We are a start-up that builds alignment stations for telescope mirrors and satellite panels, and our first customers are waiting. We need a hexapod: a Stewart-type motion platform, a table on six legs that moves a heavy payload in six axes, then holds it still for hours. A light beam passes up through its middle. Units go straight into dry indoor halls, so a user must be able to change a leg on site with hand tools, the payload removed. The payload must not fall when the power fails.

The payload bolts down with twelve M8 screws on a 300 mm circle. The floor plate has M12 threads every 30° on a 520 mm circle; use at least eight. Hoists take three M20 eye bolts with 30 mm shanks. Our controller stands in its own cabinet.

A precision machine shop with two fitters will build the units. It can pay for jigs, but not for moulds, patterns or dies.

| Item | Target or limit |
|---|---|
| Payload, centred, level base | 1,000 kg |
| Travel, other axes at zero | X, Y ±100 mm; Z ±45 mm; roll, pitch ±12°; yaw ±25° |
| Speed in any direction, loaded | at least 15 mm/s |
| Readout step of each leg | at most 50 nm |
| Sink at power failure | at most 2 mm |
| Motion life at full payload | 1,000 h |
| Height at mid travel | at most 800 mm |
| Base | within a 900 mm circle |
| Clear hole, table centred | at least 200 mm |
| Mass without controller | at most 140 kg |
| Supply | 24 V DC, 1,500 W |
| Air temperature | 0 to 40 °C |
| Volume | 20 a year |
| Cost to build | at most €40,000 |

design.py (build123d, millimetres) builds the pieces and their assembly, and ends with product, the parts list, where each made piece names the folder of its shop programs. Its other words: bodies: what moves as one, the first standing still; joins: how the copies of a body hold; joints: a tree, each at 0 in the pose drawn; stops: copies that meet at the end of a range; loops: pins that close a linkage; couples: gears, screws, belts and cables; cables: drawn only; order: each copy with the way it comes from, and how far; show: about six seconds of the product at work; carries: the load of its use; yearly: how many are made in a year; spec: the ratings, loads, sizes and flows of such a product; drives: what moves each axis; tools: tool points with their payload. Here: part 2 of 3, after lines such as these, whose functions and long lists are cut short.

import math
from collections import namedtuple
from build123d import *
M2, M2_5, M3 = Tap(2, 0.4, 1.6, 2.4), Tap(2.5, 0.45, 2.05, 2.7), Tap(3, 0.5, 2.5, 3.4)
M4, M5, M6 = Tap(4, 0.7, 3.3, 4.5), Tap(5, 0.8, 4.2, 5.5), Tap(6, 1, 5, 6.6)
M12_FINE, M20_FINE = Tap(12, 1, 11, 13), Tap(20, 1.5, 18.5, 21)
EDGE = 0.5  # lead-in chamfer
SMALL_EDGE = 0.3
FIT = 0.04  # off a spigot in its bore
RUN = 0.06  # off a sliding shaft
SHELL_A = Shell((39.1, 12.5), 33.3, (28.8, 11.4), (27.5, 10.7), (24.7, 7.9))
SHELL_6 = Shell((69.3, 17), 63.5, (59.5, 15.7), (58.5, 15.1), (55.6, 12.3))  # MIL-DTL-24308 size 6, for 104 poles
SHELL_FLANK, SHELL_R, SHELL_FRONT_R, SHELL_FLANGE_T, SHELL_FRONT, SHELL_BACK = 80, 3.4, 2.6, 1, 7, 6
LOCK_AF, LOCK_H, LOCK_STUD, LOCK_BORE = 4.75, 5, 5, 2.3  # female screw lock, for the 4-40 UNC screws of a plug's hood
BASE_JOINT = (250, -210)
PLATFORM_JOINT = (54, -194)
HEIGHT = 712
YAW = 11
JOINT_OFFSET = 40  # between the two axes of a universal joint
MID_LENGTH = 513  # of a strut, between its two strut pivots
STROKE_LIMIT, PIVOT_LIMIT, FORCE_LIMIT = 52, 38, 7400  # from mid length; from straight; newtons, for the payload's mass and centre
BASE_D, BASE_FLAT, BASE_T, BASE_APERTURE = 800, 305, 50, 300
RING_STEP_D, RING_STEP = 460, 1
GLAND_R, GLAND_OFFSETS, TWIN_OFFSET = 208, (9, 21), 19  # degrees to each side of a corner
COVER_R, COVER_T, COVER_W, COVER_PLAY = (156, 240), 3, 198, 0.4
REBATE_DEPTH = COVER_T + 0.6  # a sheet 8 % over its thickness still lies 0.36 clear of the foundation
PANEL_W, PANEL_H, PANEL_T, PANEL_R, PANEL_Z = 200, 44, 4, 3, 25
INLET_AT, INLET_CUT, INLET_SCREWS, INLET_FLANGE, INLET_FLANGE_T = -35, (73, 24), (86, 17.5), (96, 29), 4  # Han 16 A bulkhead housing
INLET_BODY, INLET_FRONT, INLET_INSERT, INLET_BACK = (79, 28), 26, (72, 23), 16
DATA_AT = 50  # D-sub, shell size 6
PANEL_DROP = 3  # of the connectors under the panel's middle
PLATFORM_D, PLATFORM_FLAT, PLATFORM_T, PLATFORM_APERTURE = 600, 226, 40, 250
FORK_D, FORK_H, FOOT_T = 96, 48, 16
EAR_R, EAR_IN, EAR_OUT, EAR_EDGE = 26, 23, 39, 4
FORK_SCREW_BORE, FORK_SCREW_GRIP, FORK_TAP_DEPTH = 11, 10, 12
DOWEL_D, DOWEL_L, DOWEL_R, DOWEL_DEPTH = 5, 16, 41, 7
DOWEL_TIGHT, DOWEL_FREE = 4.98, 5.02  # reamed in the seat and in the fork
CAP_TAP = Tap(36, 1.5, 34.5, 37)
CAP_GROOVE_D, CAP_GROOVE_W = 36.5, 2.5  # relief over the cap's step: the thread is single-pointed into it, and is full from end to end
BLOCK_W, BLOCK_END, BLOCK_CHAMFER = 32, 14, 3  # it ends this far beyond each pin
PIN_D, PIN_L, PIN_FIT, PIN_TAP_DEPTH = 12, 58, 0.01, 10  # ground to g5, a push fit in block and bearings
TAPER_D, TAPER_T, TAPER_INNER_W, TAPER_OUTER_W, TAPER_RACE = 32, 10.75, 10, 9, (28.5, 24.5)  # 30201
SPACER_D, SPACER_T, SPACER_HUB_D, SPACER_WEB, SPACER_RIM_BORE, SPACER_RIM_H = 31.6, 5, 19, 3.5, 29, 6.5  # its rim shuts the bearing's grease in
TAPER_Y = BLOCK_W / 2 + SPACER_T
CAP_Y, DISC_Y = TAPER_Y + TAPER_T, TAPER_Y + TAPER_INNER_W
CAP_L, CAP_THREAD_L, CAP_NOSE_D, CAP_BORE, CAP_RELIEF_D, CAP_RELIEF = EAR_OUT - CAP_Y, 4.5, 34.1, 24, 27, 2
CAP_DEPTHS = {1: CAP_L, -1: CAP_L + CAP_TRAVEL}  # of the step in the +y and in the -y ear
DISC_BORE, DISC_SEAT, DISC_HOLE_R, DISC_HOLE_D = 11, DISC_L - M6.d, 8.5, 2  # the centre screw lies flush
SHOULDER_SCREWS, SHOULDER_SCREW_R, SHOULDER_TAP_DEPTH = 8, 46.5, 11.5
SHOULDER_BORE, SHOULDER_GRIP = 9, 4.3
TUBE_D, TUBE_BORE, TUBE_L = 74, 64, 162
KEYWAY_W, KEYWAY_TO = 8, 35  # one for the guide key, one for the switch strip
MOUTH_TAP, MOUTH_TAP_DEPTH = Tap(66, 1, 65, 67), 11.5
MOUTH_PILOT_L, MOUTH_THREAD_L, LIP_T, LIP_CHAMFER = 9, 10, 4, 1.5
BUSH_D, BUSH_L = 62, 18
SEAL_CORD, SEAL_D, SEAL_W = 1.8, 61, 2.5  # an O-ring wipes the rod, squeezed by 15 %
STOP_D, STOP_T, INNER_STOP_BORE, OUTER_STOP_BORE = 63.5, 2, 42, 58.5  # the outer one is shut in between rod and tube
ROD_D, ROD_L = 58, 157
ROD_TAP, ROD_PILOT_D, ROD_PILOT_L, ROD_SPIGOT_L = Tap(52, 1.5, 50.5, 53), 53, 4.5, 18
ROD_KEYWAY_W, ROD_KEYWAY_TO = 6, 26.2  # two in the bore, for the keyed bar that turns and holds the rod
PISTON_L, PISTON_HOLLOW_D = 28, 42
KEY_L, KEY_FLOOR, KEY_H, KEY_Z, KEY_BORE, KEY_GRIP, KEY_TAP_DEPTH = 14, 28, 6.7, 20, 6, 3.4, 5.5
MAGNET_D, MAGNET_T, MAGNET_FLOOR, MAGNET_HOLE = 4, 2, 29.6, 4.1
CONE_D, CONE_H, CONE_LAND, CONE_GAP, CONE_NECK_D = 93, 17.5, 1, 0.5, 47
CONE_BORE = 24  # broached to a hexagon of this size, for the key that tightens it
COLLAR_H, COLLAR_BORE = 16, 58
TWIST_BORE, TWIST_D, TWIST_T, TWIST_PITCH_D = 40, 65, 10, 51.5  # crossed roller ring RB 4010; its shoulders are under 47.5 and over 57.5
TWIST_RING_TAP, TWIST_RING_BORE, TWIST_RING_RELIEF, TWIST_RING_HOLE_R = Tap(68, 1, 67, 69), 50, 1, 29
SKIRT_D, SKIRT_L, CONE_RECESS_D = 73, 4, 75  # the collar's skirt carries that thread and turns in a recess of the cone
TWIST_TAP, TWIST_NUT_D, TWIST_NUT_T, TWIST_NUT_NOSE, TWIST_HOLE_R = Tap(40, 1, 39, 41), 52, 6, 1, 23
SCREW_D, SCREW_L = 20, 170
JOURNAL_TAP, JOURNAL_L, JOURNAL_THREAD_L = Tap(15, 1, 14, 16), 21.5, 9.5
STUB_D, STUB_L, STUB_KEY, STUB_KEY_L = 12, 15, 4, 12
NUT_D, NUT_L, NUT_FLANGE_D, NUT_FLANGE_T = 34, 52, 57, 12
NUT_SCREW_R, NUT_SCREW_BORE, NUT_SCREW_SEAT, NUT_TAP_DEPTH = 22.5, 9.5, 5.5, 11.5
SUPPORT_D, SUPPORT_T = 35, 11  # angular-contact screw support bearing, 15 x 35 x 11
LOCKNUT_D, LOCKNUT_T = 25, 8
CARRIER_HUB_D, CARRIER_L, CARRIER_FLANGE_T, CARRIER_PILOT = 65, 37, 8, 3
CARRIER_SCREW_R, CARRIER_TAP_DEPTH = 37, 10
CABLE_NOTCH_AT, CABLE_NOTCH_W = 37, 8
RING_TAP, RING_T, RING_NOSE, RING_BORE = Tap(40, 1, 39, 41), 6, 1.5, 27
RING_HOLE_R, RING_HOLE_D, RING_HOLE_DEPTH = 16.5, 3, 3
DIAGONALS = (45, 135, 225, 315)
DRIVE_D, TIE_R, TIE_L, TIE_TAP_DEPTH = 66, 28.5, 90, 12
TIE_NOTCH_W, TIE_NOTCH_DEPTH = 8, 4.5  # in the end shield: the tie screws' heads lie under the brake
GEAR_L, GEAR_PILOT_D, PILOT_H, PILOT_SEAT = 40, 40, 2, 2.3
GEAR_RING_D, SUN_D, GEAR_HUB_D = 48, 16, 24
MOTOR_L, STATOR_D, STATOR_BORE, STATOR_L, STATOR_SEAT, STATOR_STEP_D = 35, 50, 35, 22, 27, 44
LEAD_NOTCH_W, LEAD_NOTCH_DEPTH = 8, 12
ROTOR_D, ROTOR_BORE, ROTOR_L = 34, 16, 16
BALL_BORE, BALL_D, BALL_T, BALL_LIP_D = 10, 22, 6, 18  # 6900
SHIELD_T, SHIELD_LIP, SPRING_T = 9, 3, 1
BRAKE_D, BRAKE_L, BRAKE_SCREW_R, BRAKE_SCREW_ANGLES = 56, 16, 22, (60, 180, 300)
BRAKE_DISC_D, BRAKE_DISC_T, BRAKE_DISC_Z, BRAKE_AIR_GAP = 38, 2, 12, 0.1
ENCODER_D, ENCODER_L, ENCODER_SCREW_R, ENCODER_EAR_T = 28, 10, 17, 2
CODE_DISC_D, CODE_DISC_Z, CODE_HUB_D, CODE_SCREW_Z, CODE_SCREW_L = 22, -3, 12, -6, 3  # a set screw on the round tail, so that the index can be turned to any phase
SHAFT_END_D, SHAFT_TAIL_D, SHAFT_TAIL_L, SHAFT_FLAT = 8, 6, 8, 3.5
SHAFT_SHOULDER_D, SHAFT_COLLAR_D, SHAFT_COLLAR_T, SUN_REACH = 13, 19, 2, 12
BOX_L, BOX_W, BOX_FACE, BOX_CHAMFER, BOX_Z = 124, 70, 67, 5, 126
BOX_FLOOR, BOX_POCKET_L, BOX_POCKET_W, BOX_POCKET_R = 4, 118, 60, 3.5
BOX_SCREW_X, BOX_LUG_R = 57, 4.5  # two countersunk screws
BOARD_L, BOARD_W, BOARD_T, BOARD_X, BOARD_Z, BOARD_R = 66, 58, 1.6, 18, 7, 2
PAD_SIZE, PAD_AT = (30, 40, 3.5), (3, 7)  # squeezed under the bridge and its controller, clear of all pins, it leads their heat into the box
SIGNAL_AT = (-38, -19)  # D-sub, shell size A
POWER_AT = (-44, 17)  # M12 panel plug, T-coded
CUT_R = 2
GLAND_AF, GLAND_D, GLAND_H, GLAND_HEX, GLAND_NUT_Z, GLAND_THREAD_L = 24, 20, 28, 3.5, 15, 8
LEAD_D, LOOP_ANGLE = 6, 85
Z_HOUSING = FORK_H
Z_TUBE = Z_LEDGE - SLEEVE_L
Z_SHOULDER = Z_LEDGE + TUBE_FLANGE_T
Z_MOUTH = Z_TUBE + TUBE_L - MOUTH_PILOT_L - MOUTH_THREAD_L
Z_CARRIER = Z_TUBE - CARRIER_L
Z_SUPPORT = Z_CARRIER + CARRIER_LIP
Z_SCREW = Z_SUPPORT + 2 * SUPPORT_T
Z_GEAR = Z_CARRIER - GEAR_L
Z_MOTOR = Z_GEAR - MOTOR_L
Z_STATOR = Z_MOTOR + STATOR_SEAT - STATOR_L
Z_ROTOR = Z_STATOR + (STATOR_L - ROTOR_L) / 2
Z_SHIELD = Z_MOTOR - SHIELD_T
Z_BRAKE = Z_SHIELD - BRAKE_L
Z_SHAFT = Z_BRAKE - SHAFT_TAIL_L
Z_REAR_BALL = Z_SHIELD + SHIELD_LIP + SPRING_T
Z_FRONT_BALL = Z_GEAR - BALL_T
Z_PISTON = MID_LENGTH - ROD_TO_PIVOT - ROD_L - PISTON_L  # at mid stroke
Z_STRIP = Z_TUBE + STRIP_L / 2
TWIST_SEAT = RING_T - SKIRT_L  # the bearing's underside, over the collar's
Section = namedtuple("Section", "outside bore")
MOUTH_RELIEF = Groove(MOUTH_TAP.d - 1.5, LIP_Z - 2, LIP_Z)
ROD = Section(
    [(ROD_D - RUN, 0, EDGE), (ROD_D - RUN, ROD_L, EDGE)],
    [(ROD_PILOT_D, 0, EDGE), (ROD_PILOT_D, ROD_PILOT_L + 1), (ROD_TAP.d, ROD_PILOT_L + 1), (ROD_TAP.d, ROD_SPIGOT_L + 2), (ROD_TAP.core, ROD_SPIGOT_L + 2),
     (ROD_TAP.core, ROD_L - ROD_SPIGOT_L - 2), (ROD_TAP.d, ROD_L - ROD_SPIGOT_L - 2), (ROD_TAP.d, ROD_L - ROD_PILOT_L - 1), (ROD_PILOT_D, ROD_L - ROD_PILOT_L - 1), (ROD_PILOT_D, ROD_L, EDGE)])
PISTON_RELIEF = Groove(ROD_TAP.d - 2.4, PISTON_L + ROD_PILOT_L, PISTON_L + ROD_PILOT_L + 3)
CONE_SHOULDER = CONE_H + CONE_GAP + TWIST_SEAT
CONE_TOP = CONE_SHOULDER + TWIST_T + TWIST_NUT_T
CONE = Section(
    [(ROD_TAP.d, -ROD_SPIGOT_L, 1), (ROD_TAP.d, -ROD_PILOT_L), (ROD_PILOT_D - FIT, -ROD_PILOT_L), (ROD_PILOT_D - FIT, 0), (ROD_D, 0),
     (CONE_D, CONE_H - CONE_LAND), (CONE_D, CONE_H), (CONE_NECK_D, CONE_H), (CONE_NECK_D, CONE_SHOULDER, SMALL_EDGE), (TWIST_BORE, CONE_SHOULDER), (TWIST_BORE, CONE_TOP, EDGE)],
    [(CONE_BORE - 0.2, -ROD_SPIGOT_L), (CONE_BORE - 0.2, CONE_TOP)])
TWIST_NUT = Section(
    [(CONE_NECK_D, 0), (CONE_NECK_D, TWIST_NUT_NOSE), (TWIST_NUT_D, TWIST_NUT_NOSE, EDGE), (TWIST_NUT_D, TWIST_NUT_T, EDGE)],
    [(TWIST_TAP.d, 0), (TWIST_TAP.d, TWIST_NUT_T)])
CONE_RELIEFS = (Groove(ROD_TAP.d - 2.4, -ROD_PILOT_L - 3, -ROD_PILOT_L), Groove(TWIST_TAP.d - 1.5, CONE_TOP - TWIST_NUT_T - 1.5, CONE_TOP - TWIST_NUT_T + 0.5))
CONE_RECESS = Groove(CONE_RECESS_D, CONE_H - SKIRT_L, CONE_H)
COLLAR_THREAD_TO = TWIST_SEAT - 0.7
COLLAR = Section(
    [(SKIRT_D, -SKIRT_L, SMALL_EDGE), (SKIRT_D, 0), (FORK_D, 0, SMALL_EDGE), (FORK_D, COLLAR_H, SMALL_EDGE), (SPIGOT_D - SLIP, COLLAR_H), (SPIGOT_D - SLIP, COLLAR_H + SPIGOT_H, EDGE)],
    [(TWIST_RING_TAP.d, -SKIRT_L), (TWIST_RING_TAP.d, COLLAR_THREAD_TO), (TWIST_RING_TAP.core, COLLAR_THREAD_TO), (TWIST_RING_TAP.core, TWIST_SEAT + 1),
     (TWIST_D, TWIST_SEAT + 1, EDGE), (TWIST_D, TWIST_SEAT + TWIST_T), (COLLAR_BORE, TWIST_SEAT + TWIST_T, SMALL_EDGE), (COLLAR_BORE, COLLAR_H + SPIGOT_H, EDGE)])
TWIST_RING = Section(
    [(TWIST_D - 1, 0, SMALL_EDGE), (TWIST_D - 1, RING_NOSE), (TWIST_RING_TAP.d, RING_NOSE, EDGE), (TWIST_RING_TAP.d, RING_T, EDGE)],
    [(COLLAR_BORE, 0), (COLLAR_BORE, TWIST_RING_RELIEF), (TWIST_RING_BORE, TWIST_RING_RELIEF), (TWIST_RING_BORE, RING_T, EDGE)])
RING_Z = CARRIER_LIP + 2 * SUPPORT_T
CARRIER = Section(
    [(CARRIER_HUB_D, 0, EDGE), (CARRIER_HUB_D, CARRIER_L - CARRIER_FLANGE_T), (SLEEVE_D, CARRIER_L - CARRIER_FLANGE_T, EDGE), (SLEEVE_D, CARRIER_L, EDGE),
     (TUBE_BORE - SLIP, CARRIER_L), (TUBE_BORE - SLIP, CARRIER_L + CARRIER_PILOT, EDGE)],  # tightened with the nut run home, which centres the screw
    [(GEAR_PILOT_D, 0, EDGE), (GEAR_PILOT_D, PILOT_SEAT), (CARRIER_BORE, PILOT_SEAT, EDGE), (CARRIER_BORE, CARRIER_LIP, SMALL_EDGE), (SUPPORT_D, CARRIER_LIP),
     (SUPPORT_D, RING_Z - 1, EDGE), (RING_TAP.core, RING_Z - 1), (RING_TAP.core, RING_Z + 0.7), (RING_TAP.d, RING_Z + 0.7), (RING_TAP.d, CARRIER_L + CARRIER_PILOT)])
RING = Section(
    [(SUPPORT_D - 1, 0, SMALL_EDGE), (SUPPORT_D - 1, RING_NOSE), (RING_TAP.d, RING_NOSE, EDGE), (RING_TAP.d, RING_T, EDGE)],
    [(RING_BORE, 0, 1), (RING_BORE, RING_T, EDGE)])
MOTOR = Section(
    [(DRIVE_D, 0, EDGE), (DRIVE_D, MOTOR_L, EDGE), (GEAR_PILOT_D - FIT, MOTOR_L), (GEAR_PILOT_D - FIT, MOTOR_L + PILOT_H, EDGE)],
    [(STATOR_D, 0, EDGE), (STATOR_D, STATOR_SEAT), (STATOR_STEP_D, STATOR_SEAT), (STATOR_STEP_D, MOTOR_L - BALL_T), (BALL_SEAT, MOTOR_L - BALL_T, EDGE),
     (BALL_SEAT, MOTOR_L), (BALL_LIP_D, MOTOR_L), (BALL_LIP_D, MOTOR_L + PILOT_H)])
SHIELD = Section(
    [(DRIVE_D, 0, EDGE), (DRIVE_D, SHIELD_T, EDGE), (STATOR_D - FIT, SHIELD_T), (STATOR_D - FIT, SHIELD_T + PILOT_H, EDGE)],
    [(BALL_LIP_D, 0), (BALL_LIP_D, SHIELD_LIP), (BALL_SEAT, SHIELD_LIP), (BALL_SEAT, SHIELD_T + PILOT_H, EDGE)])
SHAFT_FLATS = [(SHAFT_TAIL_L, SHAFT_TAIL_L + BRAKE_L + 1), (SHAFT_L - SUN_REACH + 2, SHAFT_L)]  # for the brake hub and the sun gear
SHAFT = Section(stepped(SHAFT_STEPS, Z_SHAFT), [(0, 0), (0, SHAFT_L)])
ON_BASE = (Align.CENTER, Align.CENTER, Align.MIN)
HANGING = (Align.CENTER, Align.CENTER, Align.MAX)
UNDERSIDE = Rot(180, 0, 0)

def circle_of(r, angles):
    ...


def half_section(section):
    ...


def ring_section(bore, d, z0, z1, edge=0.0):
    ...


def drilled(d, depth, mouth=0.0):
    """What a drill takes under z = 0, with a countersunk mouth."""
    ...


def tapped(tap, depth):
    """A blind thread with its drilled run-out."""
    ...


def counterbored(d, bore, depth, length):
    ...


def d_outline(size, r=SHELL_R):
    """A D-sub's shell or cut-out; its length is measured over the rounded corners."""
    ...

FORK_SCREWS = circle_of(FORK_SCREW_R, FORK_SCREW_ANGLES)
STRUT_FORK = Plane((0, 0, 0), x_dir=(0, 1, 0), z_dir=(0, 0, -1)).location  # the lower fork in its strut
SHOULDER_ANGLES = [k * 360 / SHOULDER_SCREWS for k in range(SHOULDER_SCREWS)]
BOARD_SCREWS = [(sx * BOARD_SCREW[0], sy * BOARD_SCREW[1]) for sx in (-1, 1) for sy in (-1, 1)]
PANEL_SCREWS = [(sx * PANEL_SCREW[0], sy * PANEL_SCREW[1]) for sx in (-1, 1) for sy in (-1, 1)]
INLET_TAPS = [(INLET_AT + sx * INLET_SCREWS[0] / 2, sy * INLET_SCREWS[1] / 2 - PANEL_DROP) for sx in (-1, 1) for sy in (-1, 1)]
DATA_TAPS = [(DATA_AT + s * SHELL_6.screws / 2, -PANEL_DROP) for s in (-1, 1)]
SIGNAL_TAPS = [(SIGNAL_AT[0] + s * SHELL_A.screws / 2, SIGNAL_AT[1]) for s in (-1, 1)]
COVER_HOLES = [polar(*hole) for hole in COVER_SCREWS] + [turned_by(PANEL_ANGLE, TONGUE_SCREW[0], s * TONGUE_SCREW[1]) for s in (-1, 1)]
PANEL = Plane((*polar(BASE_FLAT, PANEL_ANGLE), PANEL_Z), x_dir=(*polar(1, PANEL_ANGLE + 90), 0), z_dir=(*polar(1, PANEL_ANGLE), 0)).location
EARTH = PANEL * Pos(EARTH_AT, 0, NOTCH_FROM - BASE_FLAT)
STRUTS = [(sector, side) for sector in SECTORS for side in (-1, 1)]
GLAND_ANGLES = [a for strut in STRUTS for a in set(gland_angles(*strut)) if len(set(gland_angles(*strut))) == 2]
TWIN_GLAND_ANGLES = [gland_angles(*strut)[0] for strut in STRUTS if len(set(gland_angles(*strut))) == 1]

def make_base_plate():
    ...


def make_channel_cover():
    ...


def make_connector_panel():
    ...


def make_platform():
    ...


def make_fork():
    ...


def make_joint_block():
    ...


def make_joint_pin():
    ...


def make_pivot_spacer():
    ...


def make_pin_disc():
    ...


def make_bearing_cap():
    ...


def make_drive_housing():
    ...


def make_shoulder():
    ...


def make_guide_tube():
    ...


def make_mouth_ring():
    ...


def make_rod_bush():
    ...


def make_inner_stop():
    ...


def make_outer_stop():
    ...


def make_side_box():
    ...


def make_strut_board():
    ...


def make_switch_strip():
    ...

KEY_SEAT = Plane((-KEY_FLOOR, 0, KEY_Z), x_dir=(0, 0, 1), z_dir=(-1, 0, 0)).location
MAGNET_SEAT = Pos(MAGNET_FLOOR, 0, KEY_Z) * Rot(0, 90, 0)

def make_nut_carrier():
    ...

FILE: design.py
def make_guide_key():
    with BuildPart() as key:
        with BuildSketch():
            SlotOverall(KEY_L - RUN, KEYWAY_W - RUN)  # stoned to suit its keyway
        extrude(amount=KEY_H)
        with Locations((0, 0, KEY_H)):
            add(counterbored(M3.clear, KEY_BORE, KEY_H - KEY_GRIP, KEY_H), mode=Mode.SUBTRACT)
    return key.part


def make_rod():
    with BuildPart() as rod:
        revolve(half_section(ROD), Axis.Z)
        Box(2 * ROD_KEYWAY_TO, ROD_KEYWAY_W, ROD_L, align=ON_BASE, mode=Mode.SUBTRACT)
    return rod.part


def make_rod_cone():
    with BuildPart() as cone:
        revolve(half_section(CONE), Axis.Z)
        for relief in CONE_RELIEFS:
            revolve(ring_section(relief.d, ROD_D, relief.z0, relief.z1), Axis.Z, mode=Mode.SUBTRACT)
        revolve(ring_section(CONE_NECK_D, *CONE_RECESS), Axis.Z, mode=Mode.SUBTRACT)
        with BuildSketch():
            RegularPolygon(CONE_BORE / 2, 6, major_radius=False)
        extrude(amount=CONE_TOP, both=True, mode=Mode.SUBTRACT)
    return cone.part


def make_twist_locknut():
    with BuildPart() as nut:
        revolve(half_section(TWIST_NUT), Axis.Z)
        with Locations((0, 0, TWIST_NUT_T)), PolarLocations(TWIST_HOLE_R, 4):
            add(drilled(RING_HOLE_D, RING_HOLE_DEPTH), mode=Mode.SUBTRACT)
    return nut.part


def make_twist_clamp_ring():
    with BuildPart() as ring:
        revolve(half_section(TWIST_RING), Axis.Z)
        with Locations((0, 0, RING_T)), PolarLocations(TWIST_RING_HOLE_R, 4):
            add(drilled(RING_HOLE_D, RING_HOLE_DEPTH), mode=Mode.SUBTRACT)
    return ring.part


def make_collar():
    with BuildPart() as collar:
        revolve(half_section(COLLAR), Axis.Z)
        with Locations(*FORK_SCREWS):
            Cylinder(M6.d / 2, COLLAR_H, align=ON_BASE, mode=Mode.SUBTRACT)
        with Locations((DOWEL_R, 0)):
            Cylinder(DOWEL_TIGHT / 2, COLLAR_H, align=ON_BASE, mode=Mode.SUBTRACT)
    return collar.part


# ---------------------------------------------------------------- drive
def make_bearing_carrier():
    with BuildPart() as carrier:
        revolve(half_section(CARRIER), Axis.Z)
        with BuildSketch(Plane.XY.offset(CARRIER_L)):
            with Locations(*circle_of(CARRIER_SCREW_R, DIAGONALS)):
                Circle(M5.clear / 2)
            SlotCenterPoint((CABLE_NOTCH_AT + CABLE_NOTCH_W, 0), (CABLE_NOTCH_AT, 0), CABLE_NOTCH_W)
        extrude(amount=-CARRIER_FLANGE_T, mode=Mode.SUBTRACT)
        with Locations(*[Pos(*at) * UNDERSIDE for at in circle_of(TIE_R, DIAGONALS)]):
            add(tapped(M4, TIE_TAP_DEPTH), mode=Mode.SUBTRACT)
    return carrier.part


def make_clamp_ring():
    with BuildPart() as ring:
        revolve(half_section(RING), Axis.Z)
        with Locations((0, 0, RING_T)), PolarLocations(RING_HOLE_R, 4):
            add(drilled(RING_HOLE_D, RING_HOLE_DEPTH), mode=Mode.SUBTRACT)
    return ring.part


def make_motor_housing():
    with BuildPart() as housing:
        revolve(half_section(MOTOR), Axis.Z)
        with Locations(*circle_of(TIE_R, DIAGONALS)):
            Cylinder(M4.clear / 2, MOTOR_L, align=ON_BASE, mode=Mode.SUBTRACT)
        Box(DRIVE_D, LEAD_NOTCH_W, LEAD_NOTCH_DEPTH, align=(Align.MIN, Align.CENTER, Align.MIN), mode=Mode.SUBTRACT)
    return housing.part


def make_end_shield():
    with BuildPart() as shield:
        revolve(half_section(SHIELD), Axis.Z)
        with Locations(*circle_of(TIE_R, DIAGONALS)):
            Cylinder(M4.clear / 2, SHIELD_T, align=ON_BASE, mode=Mode.SUBTRACT)
        with BuildSketch():
            with PolarLocations(TIE_R + TIE_NOTCH_W / 2, len(DIAGONALS), DIAGONALS[0]):
                SlotCenterToCenter(TIE_NOTCH_W, TIE_NOTCH_W)
        extrude(amount=TIE_NOTCH_DEPTH, mode=Mode.SUBTRACT)
        with Locations(*circle_of(BRAKE_SCREW_R, BRAKE_SCREW_ANGLES)):
            Cylinder(M3.d / 2, SHIELD_T + PILOT_H, align=ON_BASE, mode=Mode.SUBTRACT)
    return shield.part


def make_rotor_shaft():
    with BuildPart() as shaft:
        revolve(half_section(SHAFT), Axis.Z)
        for z0, z1 in SHAFT_FLATS:
            with Locations((SHAFT_FLAT, 0, z0)):
                Box(1, SHAFT_END_D, z1 - z0, align=(Align.MIN, Align.CENTER, Align.MIN), mode=Mode.SUBTRACT)
    return shaft.part


# ---------------------------------------------------------------- bought parts
def make_ring(bore, d, length, edge=SMALL_EDGE):  # without rolling elements or windings
    """A bearing ring, washer, magnet, dowel, stator or rotor, standing on z = 0."""
    with BuildPart() as ring:
        revolve(ring_section(bore, d, 0, length, edge), Axis.Z)
    return ring.part


def make_socket_screw(d, length, head, key):
    with BuildPart() as screw:
        revolve(half_section(Section([(d, -length, 0.12 * d), (d, 0), (head, 0), (head, d, 0.1 * d)], [(0, -length), (0, d)])), Axis.Z)
        with BuildSketch(Plane.XY.offset(d)):
            RegularPolygon(key / 2, 6, major_radius=False)
        extrude(amount=-0.55 * d, mode=Mode.SUBTRACT)
    return screw.part


def make_countersunk_screw(length):
    with BuildPart() as screw:
        revolve(half_section(Section([(M3.d, -length, SMALL_EDGE), (M3.d, -1.86), (6.72, 0)], [(0, -length), (0, 0)])), Axis.Z)
        with BuildSketch():
            RegularPolygon(1, 6, major_radius=False)
        extrude(amount=-1.3, mode=Mode.SUBTRACT)
    return screw.part


def make_set_screw(length):
    with BuildPart() as screw:
        revolve(ring_section(0, M3.d, -length, 0, SMALL_EDGE), Axis.Z)
        with BuildSketch():
            RegularPolygon(0.75, 6, major_radius=False)
        extrude(amount=-1.2, mode=Mode.SUBTRACT)
    return screw.part


def make_rod_seal():
    with BuildPart() as seal:
        Torus((ROD_D + SEAL_CORD) / 2, SEAL_CORD / 2)
    return seal.part


def make_taper_inner():  # one body with its rollers and cage
    wide, narrow = (d - FIT for d in TAPER_RACE)
    start = TAPER_T - TAPER_OUTER_W
    end = wide + (narrow - wide) * (TAPER_INNER_W - start) / TAPER_OUTER_W
    with BuildPart() as ring:
        revolve(half_section(Section(
            [(SPACER_HUB_D + 1, 0), (SPACER_HUB_D + 1, start), (wide, start), (end, TAPER_INNER_W)],
            [(PIN_D, 0, SMALL_EDGE), (PIN_D, TAPER_INNER_W, SMALL_EDGE)])), Axis.Z)
    return ring.part


def make_taper_outer():
    start = TAPER_T - TAPER_OUTER_W
    with BuildPart() as ring:
        revolve(half_section(Section([(TAPER_D, start, SMALL_EDGE), (TAPER_D, TAPER_T, EDGE)], [(TAPER_RACE[0], start), (TAPER_RACE[1], TAPER_T)])), Axis.Z)
    return ring.part


def make_screw_locknut():
    with BuildPart() as nut:
        revolve(ring_section(JOURNAL_TAP.d, LOCKNUT_D, 0, LOCKNUT_T, EDGE), Axis.Z)
        with PolarLocations(LOCKNUT_D / 2, 4):
            Box(3.6, 4, LOCKNUT_T, align=ON_BASE, mode=Mode.SUBTRACT)
    return nut.part


STUB_END = -JOURNAL_L - JOURNAL_THREAD_L - STUB_L
STUB_KEY_SEAT = Plane((STUB_D / 2 - 2.5, 0, STUB_END + STUB_L / 2), x_dir=(0, 0, 1), z_dir=(1, 0, 0)).location  # DIN 6885


def make_parallel_key():
    with BuildPart() as key:
        with BuildSketch():
            SlotOverall(STUB_KEY_L, STUB_KEY)
        extrude(amount=STUB_KEY)
    return key.part


def make_ball_screw():  # without its ball track
    with BuildPart() as screw:
        revolve(half_section(Section(
            [(STUB_D - 0.02, STUB_END, EDGE), (STUB_D - 0.02, STUB_END + STUB_L), (JOURNAL_TAP.d, STUB_END + STUB_L, EDGE), (JOURNAL_TAP.d, 0), (SCREW_D, 0), (SCREW_D, SCREW_L, 1.5)],
            [(0, STUB_END), (0, SCREW_L)])), Axis.Z)
        with Locations(STUB_KEY_SEAT):
            add(make_parallel_key(), mode=Mode.SUBTRACT)
    return screw.part

def make_ball_nut():
    with BuildPart() as nut:
        revolve(half_section(Section(
            [(NUT_FLANGE_D, 0, EDGE), (NUT_FLANGE_D, NUT_FLANGE_T, EDGE), (NUT_D - FIT, NUT_FLANGE_T), (NUT_D - FIT, NUT_L, EDGE)],
            [(SCREW_D + 0.1, 0), (SCREW_D + 0.1, NUT_L)])), Axis.Z)
        with Locations(*[Pos(*at) * UNDERSIDE for at in circle_of(NUT_SCREW_R, DIAGONALS)]):
            add(counterbored(M5.clear, NUT_SCREW_BORE, NUT_SCREW_SEAT, NUT_FLANGE_T), mode=Mode.SUBTRACT)
    return nut.part


def flatted_bore(z0, z1):
    """The bore of a hub on one of the rotor shaft's flats."""
    with BuildPart() as bore:
        revolve(ring_section(0, SHAFT_END_D, z0, z1), Axis.Z)
        split(bisect_by=Plane.YZ.offset(SHAFT_FLAT + 0.02), keep=Keep.BOTTOM)
    return bore.part


def make_gear_housing():
    with BuildPart() as housing:
        revolve(half_section(Section(
            [(DRIVE_D, 0, EDGE), (DRIVE_D, GEAR_L, EDGE), (GEAR_PILOT_D - FIT, GEAR_L), (GEAR_PILOT_D - FIT, GEAR_L + PILOT_H, EDGE)],
            [(GEAR_PILOT_D, 0, EDGE), (GEAR_PILOT_D, PILOT_SEAT), (BALL_LIP_D, PILOT_SEAT), (BALL_LIP_D, 3.5), (GEAR_RING_D, 3.5), (GEAR_RING_D, 30),
             (GEAR_HUB_D + RUN, 30), (GEAR_HUB_D + RUN, GEAR_L + PILOT_H)])), Axis.Z)
        with Locations(*circle_of(TIE_R, DIAGONALS)):
            Cylinder(M4.clear / 2, GEAR_L, align=ON_BASE, mode=Mode.SUBTRACT)
    return housing.part


def make_gear_carrier():  # both planet stages as one body without teeth
    with BuildPart() as carrier:
        for z0, z1 in ((12.5, 15), (25, 29.9)):
            revolve(ring_section(0, GEAR_RING_D - 2, z0, z1), Axis.Z)
        revolve(ring_section(0, SUN_D, 15, 24.5), Axis.Z)
        revolve(ring_section(0, GEAR_HUB_D, 29, GEAR_L + PILOT_H), Axis.Z)
        with PolarLocations(SUN_D, 3):
            with Locations((0, 0, 4), (0, 0, 16)):
                Cylinder(SUN_D / 2 - 0.1, 8, align=ON_BASE)
            with Locations((0, 0, 4)):
                Cylinder(3, 22, align=ON_BASE)
        with Locations((0, 0, Z_SCREW + STUB_END - EDGE - Z_GEAR)):
            Cylinder(STUB_D / 2, GEAR_L, align=ON_BASE, mode=Mode.SUBTRACT)
            Box(STUB_D / 2 + 1.8, STUB_KEY, GEAR_L, align=(Align.MIN, Align.CENTER, Align.MIN), mode=Mode.SUBTRACT)
    return carrier.part


def make_sun_gear():
    with BuildPart() as sun:
        revolve(ring_section(0, SUN_D, 3.6, SUN_REACH, SMALL_EDGE), Axis.Z)
        add(flatted_bore(0, SUN_REACH), mode=Mode.SUBTRACT)
    return sun.part


def make_brake_body():
    with BuildPart() as brake:
        revolve(half_section(Section([(BRAKE_D, 0, EDGE), (BRAKE_D, BRAKE_L, EDGE)], [(16, 0), (16, BRAKE_L)])), Axis.Z)
        revolve(ring_section(0, BRAKE_DISC_D + 1, BRAKE_DISC_Z - BRAKE_AIR_GAP, BRAKE_DISC_Z + BRAKE_DISC_T + BRAKE_AIR_GAP), Axis.Z, mode=Mode.SUBTRACT)
        with Locations(*circle_of(BRAKE_SCREW_R, BRAKE_SCREW_ANGLES)):
            Cylinder(M3.clear / 2, BRAKE_L, align=ON_BASE, mode=Mode.SUBTRACT)
        with Locations(*circle_of(ENCODER_SCREW_R, (90, 270))):
            Cylinder(M2.d / 2, 6, align=ON_BASE, mode=Mode.SUBTRACT)
    return brake.part


def make_brake_disc():
    with BuildPart() as disc:
        revolve(ring_section(0, 13, 4, BRAKE_L - EDGE), Axis.Z)
        revolve(ring_section(0, BRAKE_DISC_D, BRAKE_DISC_Z, BRAKE_DISC_Z + BRAKE_DISC_T), Axis.Z)
        add(flatted_bore(0, BRAKE_L), mode=Mode.SUBTRACT)
    return disc.part


CODE_SCREW = Pos((SHAFT_TAIL_D - FIT) / 2 + CODE_SCREW_L, 0, CODE_SCREW_Z) * Rot(0, 90, 0)


def make_encoder_head():
    with BuildPart() as head:
        Cylinder(ENCODER_D / 2, ENCODER_L, align=HANGING)
        with BuildSketch():
            SlotCenterToCenter(2 * ENCODER_SCREW_R, 6, rotation=90)
            with Locations(*circle_of(ENCODER_SCREW_R, (90, 270))):
                Circle(M2.clear / 2, mode=Mode.SUBTRACT)
        extrude(amount=-ENCODER_EAR_T)
        revolve(ring_section(0, CODE_HUB_D + 2, -SHAFT_TAIL_L - EDGE, 0), Axis.Z, mode=Mode.SUBTRACT)
        revolve(ring_section(0, CODE_DISC_D + 2, CODE_DISC_Z - EDGE, CODE_DISC_Z + 1 + EDGE), Axis.Z, mode=Mode.SUBTRACT)
        with Locations(CODE_SCREW):  # the key's way to the set screw, which faces it when the index is at the reader
            Cylinder(M3.clear / 2, ENCODER_D / 2, align=ON_BASE, mode=Mode.SUBTRACT)
    return head.part


def make_code_disc():
    with BuildPart() as disc:
        revolve(ring_section(SHAFT_TAIL_D, CODE_HUB_D, -SHAFT_TAIL_L, -1), Axis.Z)
        revolve(ring_section(SHAFT_TAIL_D, CODE_DISC_D, CODE_DISC_Z, CODE_DISC_Z + 1), Axis.Z)
        with Locations(CODE_SCREW):
            Cylinder(M3.d / 2, CODE_HUB_D, mode=Mode.SUBTRACT)
    return disc.part


def make_gland(leads):
    with BuildPart() as gland:
        revolve(ring_section(0, GLAND_D, -GLAND_THREAD_L, GLAND_H, 1), Axis.Z)
        for z in (0, GLAND_NUT_Z):
            with BuildSketch(Plane.XY.offset(z)):
                RegularPolygon(GLAND_AF / 2, 6, major_radius=False)
                Circle(GLAND_AF / 2 + 1.3, mode=Mode.INTERSECT)
            extrude(amount=GLAND_HEX)
        with Locations((0, 0, GLAND_H)):
            Cylinder(7.5, 1, align=HANGING, mode=Mode.SUBTRACT)
        with Locations((0, 0, GLAND_NUT_Z)):
            Cylinder(8, GLAND_H, align=HANGING, mode=Mode.SUBTRACT)
        with GridLocations(LEAD_D + 1.5, 0, leads, 1):
            Cylinder(LEAD_D / 2 + 0.1, GLAND_H, align=ON_BASE, mode=Mode.SUBTRACT)
    return gland.part


def make_d_socket(shell):  # without contacts
    """Flange on z = 0, shell in front, body behind."""
    with BuildPart() as socket:
        with BuildSketch():
            RectangleRounded(*shell.flange, 1)
            with GridLocations(shell.screws, 0, 2, 1):
                Circle(M3.clear / 2, mode=Mode.SUBTRACT)
        extrude(amount=SHELL_FLANGE_T)
        extrude(d_outline(shell.back), SHELL_BACK, dir=(0, 0, -1))
        extrude(d_outline(shell.front, SHELL_FRONT_R), SHELL_FRONT, dir=(0, 0, 1))
    return socket.part


def make_screw_lock():
    with BuildPart() as lock:
        with BuildSketch():
            RegularPolygon(LOCK_AF / 2, 6, major_radius=False, rotation=30)
        extrude(amount=LOCK_H)
        revolve(half_section(Section([(M3.d, -LOCK_STUD, SMALL_EDGE), (M3.d, 0)], [(0, -LOCK_STUD), (0, 0)])), Axis.Z)
        with Locations((0, 0, LOCK_H)):
            add(drilled(LOCK_BORE, LOCK_H - 1), mode=Mode.SUBTRACT)
    return lock.part


def make_power_inlet():  # without contacts and locking lever
    with BuildPart() as inlet:
        with BuildSketch():
            RectangleRounded(*INLET_FLANGE, CUT_R)
            with GridLocations(*INLET_SCREWS, 2, 2):
                Circle(M3.clear / 2, mode=Mode.SUBTRACT)
        extrude(amount=INLET_FLANGE_T)
        for size, height in ((INLET_BODY, INLET_FRONT), (INLET_INSERT, -INLET_BACK)):
            with BuildSketch():
                RectangleRounded(*size, CUT_R)
            extrude(amount=height)
    return inlet.part


def make_thermal_pad():
    with BuildPart() as pad:
        Box(*PAD_SIZE, align=ON_BASE)
    return pad.part


def make_power_socket():
    with BuildPart() as socket:
        revolve(ring_section(0, M12_FINE.d, -7, 8, EDGE), Axis.Z)
        with BuildSketch():
            RegularPolygon(7, 6, major_radius=False)
        extrude(amount=2)
    return socket.part


# ---------------------------------------------------------------- the pose
Leg = namedtuple("Leg", "strut length forks blocks bends")  # forks, and their pivots' bends from straight: base, lower, upper, platform; blocks: lower, upper
PLATFORM = Pos(0, 0, HEIGHT - PLATFORM_T) * Rot(0, 0, YAW)


def at(place, x=0.0, y=0.0, z=0.0):
    return (place * Pos(x, y, z)).position


def way(place, x=0.0, y=0.0, z=0.0):
    return at(place, x, y, z) - place.position


def leg(sector, side, platform=PLATFORM):
    """One strut between its seats. Each block points at the strut as far as its plate pivot lets it."""
    seat = Rot(0, 0, sector)
    foot = seat * Pos(side * BASE_JOINT[0], BASE_JOINT[1], BASE_T - FOOT_T + FORK_H)
    head = platform * seat * Pos(side * PLATFORM_JOINT[0], PLATFORM_JOINT[1], FOOT_T - FORK_H) * UNDERSIDE
    low, high = foot.position, head.position
    for _ in range(20):
        rise = (high - low).project_to_plane(Plane((0, 0, 0), z_dir=way(foot, y=1))).normalized()
        drop = (low - high).project_to_plane(Plane((0, 0, 0), z_dir=way(head, y=1))).normalized()
        low, high = foot.position + rise * JOINT_OFFSET, head.position + drop * JOINT_OFFSET
    along = (high - low).normalized()
    blocks = [Plane(fork.position, x_dir=way(fork, y=1).cross(toward), z_dir=toward).location for fork, toward in ((foot, rise), (head, drop))]
    strut = Plane(low, x_dir=way(blocks[0], x=-side), z_dir=along).location
    upper = Plane(high, x_dir=way(blocks[1], x=side).cross(along), z_dir=along).location
    forks, chain = [foot, strut * STRUT_FORK, upper, head], [way(foot, z=1), rise, along, -drop, way(head, z=-1)]
    bends = [math.degrees(math.atan2(a.cross(b).dot(way(fork, y=1)), a.dot(b))) for fork, a, b in zip(forks, chain, chain[1:])]
    return Leg(strut, (high - low).length, forks, blocks, bends)


LEGS = [leg(*strut) for strut in STRUTS]
FORKS = [fork for one in LEGS for fork in one.forks]
EARS = [fork * Rot(s * 90, 0, 0) for fork in FORKS for s in (-1, 1)]  # z points out of each ear
COLLARS = [one.forks[2] * Pos(0, 0, -FORK_H - COLLAR_H) for one in LEGS]
BOX = Plane((BOX_FACE, 0, BOX_Z), x_dir=(0, 0, 1), z_dir=(-1, 0, 0)).location
BOARD = BOX * Pos(BOARD_X, 0, BOARD_Z)
PAD = BOARD * Pos(*PAD_AT, BOX_FLOOR - BOARD_Z)
STRIP = Plane((KEYWAY_TO, 0, Z_STRIP), x_dir=(0, 0, 1), z_dir=(-1, 0, 0)).location
SIGNAL_SOCKET, POWER_SOCKET = (BOX * Pos(*spot) * UNDERSIDE for spot in (SIGNAL_AT, POWER_AT))
INLET, DATA_SOCKET = (PANEL * Pos(x, -PANEL_DROP, PANEL_T) for x in (INLET_AT, DATA_AT))


def up(z):
    return Pos(0, 0, z)


def in_struts(*places):
    return [one.strut * place for one in LEGS for place in places]


def on_rods(*places):
    """Places measured from the nut's flange."""
    return [one.strut * up(Z_PISTON + one.length - MID_LENGTH) * place for one in LEGS for place in places]


def in_ears(y):
    return [ear * up(y) for ear in EARS]


def screws_down(points, z):
    return [Pos(x, y, z) for x, y in points]


def screws_up(points, z):
    return [Pos(x, y, z) * UNDERSIDE for x, y in points]


def copies(piece, places):
    return [place * piece for place in places]


def gland_place(angle):
    return Rot(0, 0, angle) * Pos(GLAND_R, 0, BASE_T - RING_STEP)


Z_CONE = PISTON_L + ROD_L
Z_COVER = REBATE_DEPTH - COVER_T

if __name__ == "__main__":
    sunk_m3x8, sunk_m3x20 = make_countersunk_screw(8), make_countersunk_screw(20)
    m3x8, m5x16 = make_socket_screw(3, 8, 5.5, 2.5), make_socket_screw(5, 16, 8.5, 4)
    assembly = Compound(children=[
        make_base_plate(),  # Base plate-1
        up(Z_COVER) * make_channel_cover(),  # Channel cover-1
        PANEL * make_connector_panel(),  # Connector panel-1
        PLATFORM * make_platform(),  # Platform-1
        *copies(make_fork(), FORKS),  # Fork
        *copies(make_joint_block(), [block for one in LEGS for block in one.blocks]),  # Joint block
        *copies(make_joint_pin(), EARS[::2]),  # Joint pin
        *copies(make_pivot_spacer(), in_ears(BLOCK_W / 2)),  # Pivot spacer
        *copies(make_bearing_cap(), in_ears(CAP_Y)),  # Bearing cap
        *copies(make_pin_disc(), in_ears(DISC_Y)),  # Pin disc
        *copies(make_drive_housing(), in_struts(up(Z_HOUSING))),  # Drive housing
        *copies(make_shoulder(), in_struts(up(Z_SHOULDER))),  # Shoulder
        *copies(make_guide_tube(), in_struts(up(Z_TUBE))),  # Guide tube
        *copies(make_mouth_ring(), in_struts(up(Z_MOUTH))),  # Mouth ring
        *copies(make_rod_bush(), in_struts(up(Z_MOUTH))),  # Rod bush
        *copies(make_inner_stop(), in_struts(up(Z_TUBE + CARRIER_PILOT))),  # Inner stop
        *copies(make_outer_stop(), in_struts(up(Z_MOUTH - STOP_T))),  # Outer stop
        *copies(make_side_box(), in_struts(BOX)),  # Side box
        *copies(make_strut_board(), in_struts(BOARD)),  # Strut board
        *copies(make_switch_strip(), in_struts(STRIP)),  # Switch strip
        *copies(make_nut_carrier(), on_rods(up(0))),  # Nut carrier
        *copies(make_guide_key(), on_rods(KEY_SEAT)),  # Guide key
        *copies(make_rod(), on_rods(up(PISTON_L))),  # Rod
        *copies(make_rod_cone(), on_rods(up(Z_CONE))),  # Rod cone
        *copies(make_twist_locknut(), on_rods(up(Z_CONE + CONE_TOP - TWIST_NUT_T))),  # Twist locknut
        *copies(make_collar(), COLLARS),  # Collar
        *copies(make_twist_clamp_ring(), [collar * Pos(0, 0, TWIST_SEAT) * UNDERSIDE for collar in COLLARS]),  # Twist clamp ring
        *copies(make_bearing_carrier(), in_struts(up(Z_CARRIER))),  # Bearing carrier
        *copies(make_clamp_ring(), in_struts(up(Z_SCREW))),  # Clamp ring
        *copies(make_motor_housing(), in_struts(up(Z_MOTOR))),  # Motor housing
        *copies(make_end_shield(), in_struts(up(Z_SHIELD))),  # End shield
        *copies(make_rotor_shaft(), in_struts(up(Z_SHAFT))),  # Rotor shaft
        *copies(make_taper_inner(), in_ears(TAPER_Y)),  # Pivot bearing inner
        *copies(make_taper_outer(), in_ears(TAPER_Y)),  # Pivot bearing outer
        *copies(make_rod_seal(), in_struts(up(Z_MOUTH + BUSH_L + SEAL_W / 2))),  # Rod seal
        *copies(make_ring(0, MAGNET_D, MAGNET_T, 0.2), on_rods(MAGNET_SEAT)),  # Switch magnet
        *copies(make_ring(TWIST_BORE, TWIST_PITCH_D - 0.1, TWIST_T), on_rods(up(Z_CONE + CONE_SHOULDER))),  # Twist bearing inner
        *copies(make_ring(TWIST_PITCH_D, TWIST_D, TWIST_T), on_rods(up(Z_CONE + CONE_SHOULDER))),  # Twist bearing outer
        *copies(make_ball_screw(), in_struts(up(Z_SCREW))),  # Ball screw
        *copies(make_ball_nut(), on_rods(up(0))),  # Ball nut
        *copies(make_ring(JOURNAL_TAP.d, 25.4, SUPPORT_T), in_struts(up(Z_SUPPORT), up(Z_SUPPORT + SUPPORT_T))),  # Support bearing inner
        *copies(make_ring(25.5, SUPPORT_D, SUPPORT_T), in_struts(up(Z_SUPPORT), up(Z_SUPPORT + SUPPORT_T))),  # Support bearing outer
        *copies(make_screw_locknut(), in_struts(up(Z_SUPPORT - LOCKNUT_T))),  # Screw locknut
        *copies(make_parallel_key(), in_struts(up(Z_SCREW) * STUB_KEY_SEAT)),  # Parallel key
        *copies(make_gear_housing(), in_struts(up(Z_GEAR))),  # Gear housing
        *copies(make_gear_carrier(), in_struts(up(Z_GEAR))),  # Gear carrier
        *copies(make_sun_gear(), in_struts(up(Z_GEAR))),  # Sun gear
        *copies(make_ring(STATOR_BORE, STATOR_D - FIT, STATOR_L, 1), in_struts(up(Z_STATOR))),  # Stator
        *copies(make_ring(ROTOR_BORE, ROTOR_D, ROTOR_L), in_struts(up(Z_ROTOR))),  # Rotor
        *copies(make_ring(BALL_BORE, 13.8, BALL_T), in_struts(up(Z_REAR_BALL), up(Z_FRONT_BALL))),  # Motor bearing inner
        *copies(make_ring(13.9, BALL_D, BALL_T), in_struts(up(Z_REAR_BALL), up(Z_FRONT_BALL))),  # Motor bearing outer
        *copies(make_ring(BALL_LIP_D - 1, BALL_D - 0.6, SPRING_T, 0), in_struts(up(Z_SHIELD + SHIELD_LIP))),  # Wave washer
        *copies(make_brake_body(), in_struts(up(Z_BRAKE))),  # Brake body
        *copies(make_brake_disc(), in_struts(up(Z_BRAKE))),  # Brake disc
        *copies(make_encoder_head(), in_struts(up(Z_BRAKE))),  # Encoder head
        *copies(make_code_disc(), in_struts(up(Z_BRAKE))),  # Code disc
        *copies(make_d_socket(SHELL_A), in_struts(SIGNAL_SOCKET)),  # Signal socket
        *copies(make_power_socket(), in_struts(POWER_SOCKET)),  # Power socket
        *copies(make_thermal_pad(), in_struts(PAD)),  # Thermal pad
        *copies(make_gland(1), [gland_place(a) for a in GLAND_ANGLES]),  # Gland
        *copies(make_gland(2), [gland_place(a) for a in TWIN_GLAND_ANGLES]),  # Twin gland
        INLET * make_power_inlet(),  # Power inlet-1
        DATA_SOCKET * make_d_socket(SHELL_6),  # Data socket-1
        *copies(make_ring(0, DOWEL_D, DOWEL_L, EDGE), [fork * Pos(DOWEL_R, 0, -FORK_H - DOWEL_DEPTH) for fork in FORKS]),  # Dowel
        *copies(make_socket_screw(6, 20, 10, 5), [fork * screw for fork in FORKS for screw in screws_down(FORK_SCREWS, FORK_SCREW_GRIP - FORK_H)]),  # Fork screw
        *copies(make_socket_screw(6, 12, 10, 5), in_ears(DISC_Y + DISC_SEAT)),  # Pivot screw
        *copies(make_socket_screw(5, 20, 8.5, 4), in_struts(*screws_down(circle_of(SHOULDER_SCREW_R, SHOULDER_ANGLES), Z_SHOULDER + SHOULDER_GRIP))),  # Shoulder screw
        *copies(m5x16, in_struts(*screws_up(circle_of(CARRIER_SCREW_R, DIAGONALS), Z_TUBE - CARRIER_FLANGE_T))),  # Carrier screw
        *copies(m5x16, on_rods(*screws_up(circle_of(NUT_SCREW_R, DIAGONALS), NUT_SCREW_SEAT))),  # Nut screw
        *copies(make_socket_screw(4, TIE_L, 7, 3), in_struts(*screws_up(circle_of(TIE_R, DIAGONALS), Z_SHIELD + TIE_NOTCH_DEPTH))),  # Tie screw
        *copies(make_socket_screw(3, 25, 5.5, 2.5), in_struts(*screws_up(circle_of(BRAKE_SCREW_R, BRAKE_SCREW_ANGLES), Z_BRAKE))),  # Brake screw
        *copies(make_socket_screw(2, 6, 3.8, 1.5), in_struts(*screws_up(circle_of(ENCODER_SCREW_R, (90, 270)), Z_BRAKE - ENCODER_EAR_T))),  # Encoder screw
        *copies(make_set_screw(CODE_SCREW_L), in_struts(up(Z_BRAKE) * CODE_SCREW)),  # Code disc screw
        *copies(m3x8, on_rods(KEY_SEAT * up(KEY_GRIP))),  # Key screw
        *copies(make_socket_screw(2.5, 5, 4.5, 2), in_struts(*[BOARD * screw for screw in screws_down(BOARD_SCREWS, BOARD_T)])),  # Board screw
        *copies(sunk_m3x20, in_struts(*[BOX * screw for screw in screws_up([(-BOX_SCREW_X, 0), (BOX_SCREW_X, 0)], 0)])),  # Box screw
        *copies(make_screw_lock(), in_struts(*[BOX * lock for lock in screws_up(SIGNAL_TAPS, -SHELL_FLANGE_T)]) + [PANEL * lock for lock in screws_down(DATA_TAPS, PANEL_T + SHELL_FLANGE_T)]),  # Screw lock
        *copies(m3x8, [PANEL * screw for screw in screws_down(INLET_TAPS, PANEL_T + INLET_FLANGE_T)]),  # Socket screw
        *copies(sunk_m3x8, screws_up(COVER_HOLES, Z_COVER + 0.14)),  # Cover screw
        *copies(make_socket_screw(4, 10, 7, 3), [PANEL * screw for screw in screws_down(PANEL_SCREWS, PANEL_T)]),  # Panel screw
        EARTH * make_socket_screw(4, 8, 7, 3),  # Earth screw-1
    ])


# ---------------------------------------------------------------- product
def made(name, material, finish):
    return {"folder": name.lower().replace(" ", "_"), "material": material, "finish": finish}


def bought(name, finish, material, grams, **more):
    return {"bought": name, "finish": finish, "material": material, "grams": grams, **more}


def thread(male, tap, z0, z1, place=Location()):
    return {"male": male, "d": tap.d, "pitch": tap.pitch, "from": at(place, z=z0), "to": at(place, z=z1)}


ALLOY, HARD_ALLOY, STEEL = "aluminium 6061-T6", "aluminium 7075-T6", "alloy steel 42CrMo4"
# The nut is greased for life. At 20 mm/s the screw lasts 15,000 hours under a centred payload, and 1,500 in the worst strut at the end of a rated travel.
BALL_SCREW = "ball screw 20 x 5, ground, with preloaded flanged nut and wipers, Ca 11 kN"
GEARBOX = "planetary gearbox 16:1, two stages, low backlash, 12 N m"
MOTOR_KIT = "frameless brushless motor 50 x 22, rotor 34, 24 V 185 W, 0.46 N m, 0.049 N m/A, 0.2 ohm, with Hall sensors"
BRAKE = "spring-applied brake 56 x 16, 24 V 7 W, 1 N m"
ENCODER = "incremental kit encoder 28 mm, 5 V, 2048 lines with index"
SUPPORT = "angular contact ball bearing 15 x 35 x 11 for screw support"
TAPER = "tapered roller bearing 30201, 12 x 32 x 10.75"
TWIST = "crossed roller bearing RB4010, 40 x 65 x 10, sealed"

PIECES = {name: made(name, material, finish) for name, material, finish in [
    ("Base plate", ALLOY, "aluminium"), ("Channel cover", "aluminium 5052-H32", "aluminium"), ("Connector panel", "aluminium 5052-H32", "aluminium"),
    ("Platform", ALLOY, "aluminium"), ("Fork", ALLOY, "#1c1c1e anodised"), ("Joint block", STEEL, "zinc steel"),
    ("Joint pin", STEEL, "steel"), ("Pivot spacer", STEEL, "zinc steel"), ("Bearing cap", "stainless steel 303", "stainless steel"), ("Pin disc", STEEL, "zinc steel"),
    ("Drive housing", ALLOY, "aluminium"), ("Shoulder", ALLOY, "aluminium"), ("Guide tube", ALLOY, "aluminium"), ("Mouth ring", ALLOY, "aluminium"),
    ("Rod bush", "phosphor bronze", "bronze"), ("Inner stop", "rubber NBR", "black rubber"), ("Outer stop", "rubber NBR", "black rubber"),
    ("Twist locknut", STEEL, "blackened steel"), ("Side box", ALLOY, "aluminium"), ("Strut board", "FR4", "green"), ("Switch strip", "FR4", "green"),
    ("Nut carrier", "phosphor bronze", "bronze"), ("Guide key", "phosphor bronze", "bronze"), ("Rod", "stainless steel 304", "stainless steel"),
    ("Rod cone", ALLOY, "#58585a anodised"), ("Collar", ALLOY, "aluminium"), ("Twist clamp ring", STEEL, "blackened steel"), ("Bearing carrier", HARD_ALLOY, "aluminium"),
    ("Clamp ring", STEEL, "blackened steel"), ("Motor housing", ALLOY, "aluminium"), ("End shield", ALLOY, "aluminium"), ("Rotor shaft", STEEL, "steel")]}
for name, threads in {
    "Fork": [thread(False, CAP_TAP, EAR_OUT, EAR_OUT - depth + CAP_GROOVE_W, Rot(-side * 90, 0, 0)) for side, depth in CAP_DEPTHS.items()],
    "Bearing cap": [thread(True, CAP_TAP, CAP_L - CAP_THREAD_L, CAP_L)],
    "Guide tube": [thread(False, MOUTH_TAP, TUBE_L, TUBE_L - MOUTH_TAP_DEPTH)],
    "Mouth ring": [thread(True, MOUTH_TAP, MOUTH_PILOT_L + EDGE, MOUTH_RELIEF.z0)],
    "Nut carrier": [thread(True, ROD_TAP, PISTON_RELIEF.z1, PISTON_L + ROD_SPIGOT_L)],
    "Rod": [thread(False, ROD_TAP, ROD_PILOT_L + 1, ROD_SPIGOT_L + 2), thread(False, ROD_TAP, ROD_L - ROD_PILOT_L - 1, ROD_L - ROD_SPIGOT_L - 2)],
    "Rod cone": [thread(True, ROD_TAP, -ROD_SPIGOT_L, CONE_RELIEFS[0].z0), thread(True, TWIST_TAP, CONE_RELIEFS[1].z1, CONE_TOP)],
    "Bearing carrier": [thread(False, RING_TAP, CARRIER_L + CARRIER_PILOT, RING_Z + 0.7)],
    "Twist locknut": [thread(False, TWIST_TAP, 0, TWIST_NUT_T)],
    "Collar": [thread(False, TWIST_RING_TAP, -SKIRT_L, COLLAR_THREAD_TO)],
    "Twist clamp ring": [thread(True, TWIST_RING_TAP, RING_NOSE, RING_T)],
    "Clamp ring": [thread(True, RING_TAP, RING_NOSE, RING_T)],
}.items():
    PIECES[name]["threads"] = threads
PIECES |= {
    "Pivot bearing inner": bought(TAPER, "steel", "steel", 28),
    "Pivot bearing outer": bought(TAPER, "steel", "steel", 16),
    "Rod seal": {"bought": "ORING 58x1.8"},
    "Switch magnet": {"bought": "MAGNET 4x2"},
    "Twist bearing inner": bought(TWIST, "steel", "steel", 70),
    "Twist bearing outer": bought(TWIST, "steel", "steel", 90),
    "Ball screw": bought(BALL_SCREW, "steel", "steel", 430, threads=[thread(True, JOURNAL_TAP, -JOURNAL_L - JOURNAL_THREAD_L, -JOURNAL_L)]),
    "Ball nut": bought(BALL_SCREW, "steel", "steel", 350),
    "Support bearing inner": bought(SUPPORT, "steel", "steel", 20),
    "Support bearing outer": bought(SUPPORT, "steel", "steel", 34),
    "Screw locknut": bought("precision locknut M15x1, 25 x 8", "blackened steel", "steel", 18, threads=[thread(False, JOURNAL_TAP, 0, LOCKNUT_T)]),
    "Parallel key": bought("parallel key DIN 6885 A 4 x 4 x 12", "steel", "steel", 1.4),
    "Gear housing": bought(GEARBOX, "blackened steel", "steel", 480),
    "Gear carrier": bought(GEARBOX, "steel", "steel", 200),
    "Sun gear": bought(GEARBOX, "steel", "steel", 10),
    "Stator": bought(MOTOR_KIT, "copper", "steel", 130),
    "Rotor": bought(MOTOR_KIT, "dark grey steel", "steel", 80),
    "Motor bearing inner": {"bought": "BEARING 6900"},
    "Motor bearing outer": {"bought": "BEARING 6900"},
    "Wave washer": bought("wave washer for bearings of 22 mm, free height 2", "blackened steel", "spring steel", 0.3),
    "Brake body": bought(BRAKE, "blackened steel", "steel", 200, threads=[thread(False, M2, 0, 6, Pos(*spot)) for spot in circle_of(ENCODER_SCREW_R, (90, 270))]),
    "Brake disc": bought(BRAKE, "bronze", "steel", 16),
    "Encoder head": bought(ENCODER, "black plastic", "PBT-GF30", 8),
    "Code disc": bought(ENCODER, "nickel", "aluminium", 2, threads=[thread(False, M3, 0, -CODE_SCREW_L, CODE_SCREW)]),
    "Signal socket": bought("D-sub HD panel socket, 26 poles", "steel", "steel", 9),
    "Screw lock": bought("D-sub female screw lock, 4-40 UNC, with stud M3", "nickel", "brass", 1, threads=[thread(True, M3, 0, -LOCK_STUD)]),
    "Power socket": bought("M12 panel plug connector, T-coded, 4 poles 12 A", "nickel", "brass", 12, threads=[thread(True, M12_FINE, 0, -7)]),
    "Thermal pad": bought("thermal gap pad 30 x 40 x 3.5, ultra-soft, insulating, 3 W/m K, one side self-adhesive", "grey rubber", "silicone", 12),
    "Gland": bought("cable gland M20x1.5 for one 6 mm cable", "nickel", "brass", 38, threads=[thread(True, M20_FINE, 0, -GLAND_THREAD_L)]),
    "Twin gland": bought("cable gland M20x1.5 for two 6 mm cables", "nickel", "brass", 38, threads=[thread(True, M20_FINE, 0, -GLAND_THREAD_L)]),
    "Power inlet": bought("panel plug connector Han 16 A, 16 poles 16 A", "grey plastic", "PC", 70),

    "Data socket": bought("D-sub HD panel socket, 104 poles", "steel", "steel", 30),
    **{name: {"bought": size} for name, size in [
        ("Dowel", "ISO2338 5x16"), ("Fork screw", "ISO4762 M6x20"), ("Shoulder screw", "ISO4762 M5x20"), ("Carrier screw", "ISO4762 M5x16"),
        ("Nut screw", "ISO4762 M5x16"), ("Tie screw", "ISO4762 M4x90"), ("Brake screw", "ISO4762 M3x25"), ("Encoder screw", "ISO4762 M2x6"),
        ("Key screw", "ISO4762 M3x8"), ("Board screw", "ISO4762 M2.5x5"), ("Box screw", "ISO10642 M3x20"), ("Socket screw", "ISO4762 M3x8"),
        ("Cover screw", "ISO10642 M3x8"), ("Panel screw", "ISO4762 M4x10"), ("Earth screw", "ISO4762 M4x8"), ("Pivot screw", "ISO4762 M6x12"),
        ("Code disc screw", "ISO4026 M3x3")]},
}
PIECES["Fork screw"]["finish"] = "blackened steel"
PIECES["Pivot screw"]["finish"] = "zinc steel"


def nth(piece, index, each=1):
    """The copies of a piece that belong to one strut, fork or ear, counted from 0."""
    return [f"{piece}-{index * each + n + 1}" for n in range(each)]


def of_strut(k, *pieces):
    return [copy for piece in pieces for copy in (nth(piece, k) if isinstance(piece, str) else nth(piece[0], k, piece[1]))]


def fork_set(f):
    return of_strut(f, "Fork", "Dowel", ("Fork screw", 4), ("Bearing cap", 2), ("Pivot bearing outer", 2))


def block_set(b):
    return of_strut(b, "Joint block", ("Joint pin", 2), ("Pivot spacer", 4), ("Pivot bearing inner", 4), ("Pin disc", 4), ("Pivot screw", 4))


def put(what, toward=None, travel=0):
    what = [what] if isinstance(what, str) else what
    return {"put": what, "from": toward, "travel": travel} if toward else {"put": what}


def hinge(name, on, moves, place, axis, **more):
    return {"name": name, "type": "hinge", "on": on, "moves": moves, "at": place.position, "axis": axis, **more}


def pivot(name, on, moves, fork, bend):
    """A pivot has no stop: its range is the controller's limit."""
    return hinge(name, on, moves, fork, way(fork, y=1), range=[round(end * PIVOT_LIMIT - bend, 1) for end in (-1, 1)])


BODIES = {"base": ["Base plate-1"], "platform": ["Platform-1", *[copy for k in range(6) for copy in fork_set(4 * k + 3)]]}
JOINTS, LOOPS, STOPS, COUPLES, DRIVES, JOINS = [], [], [], [], [], []
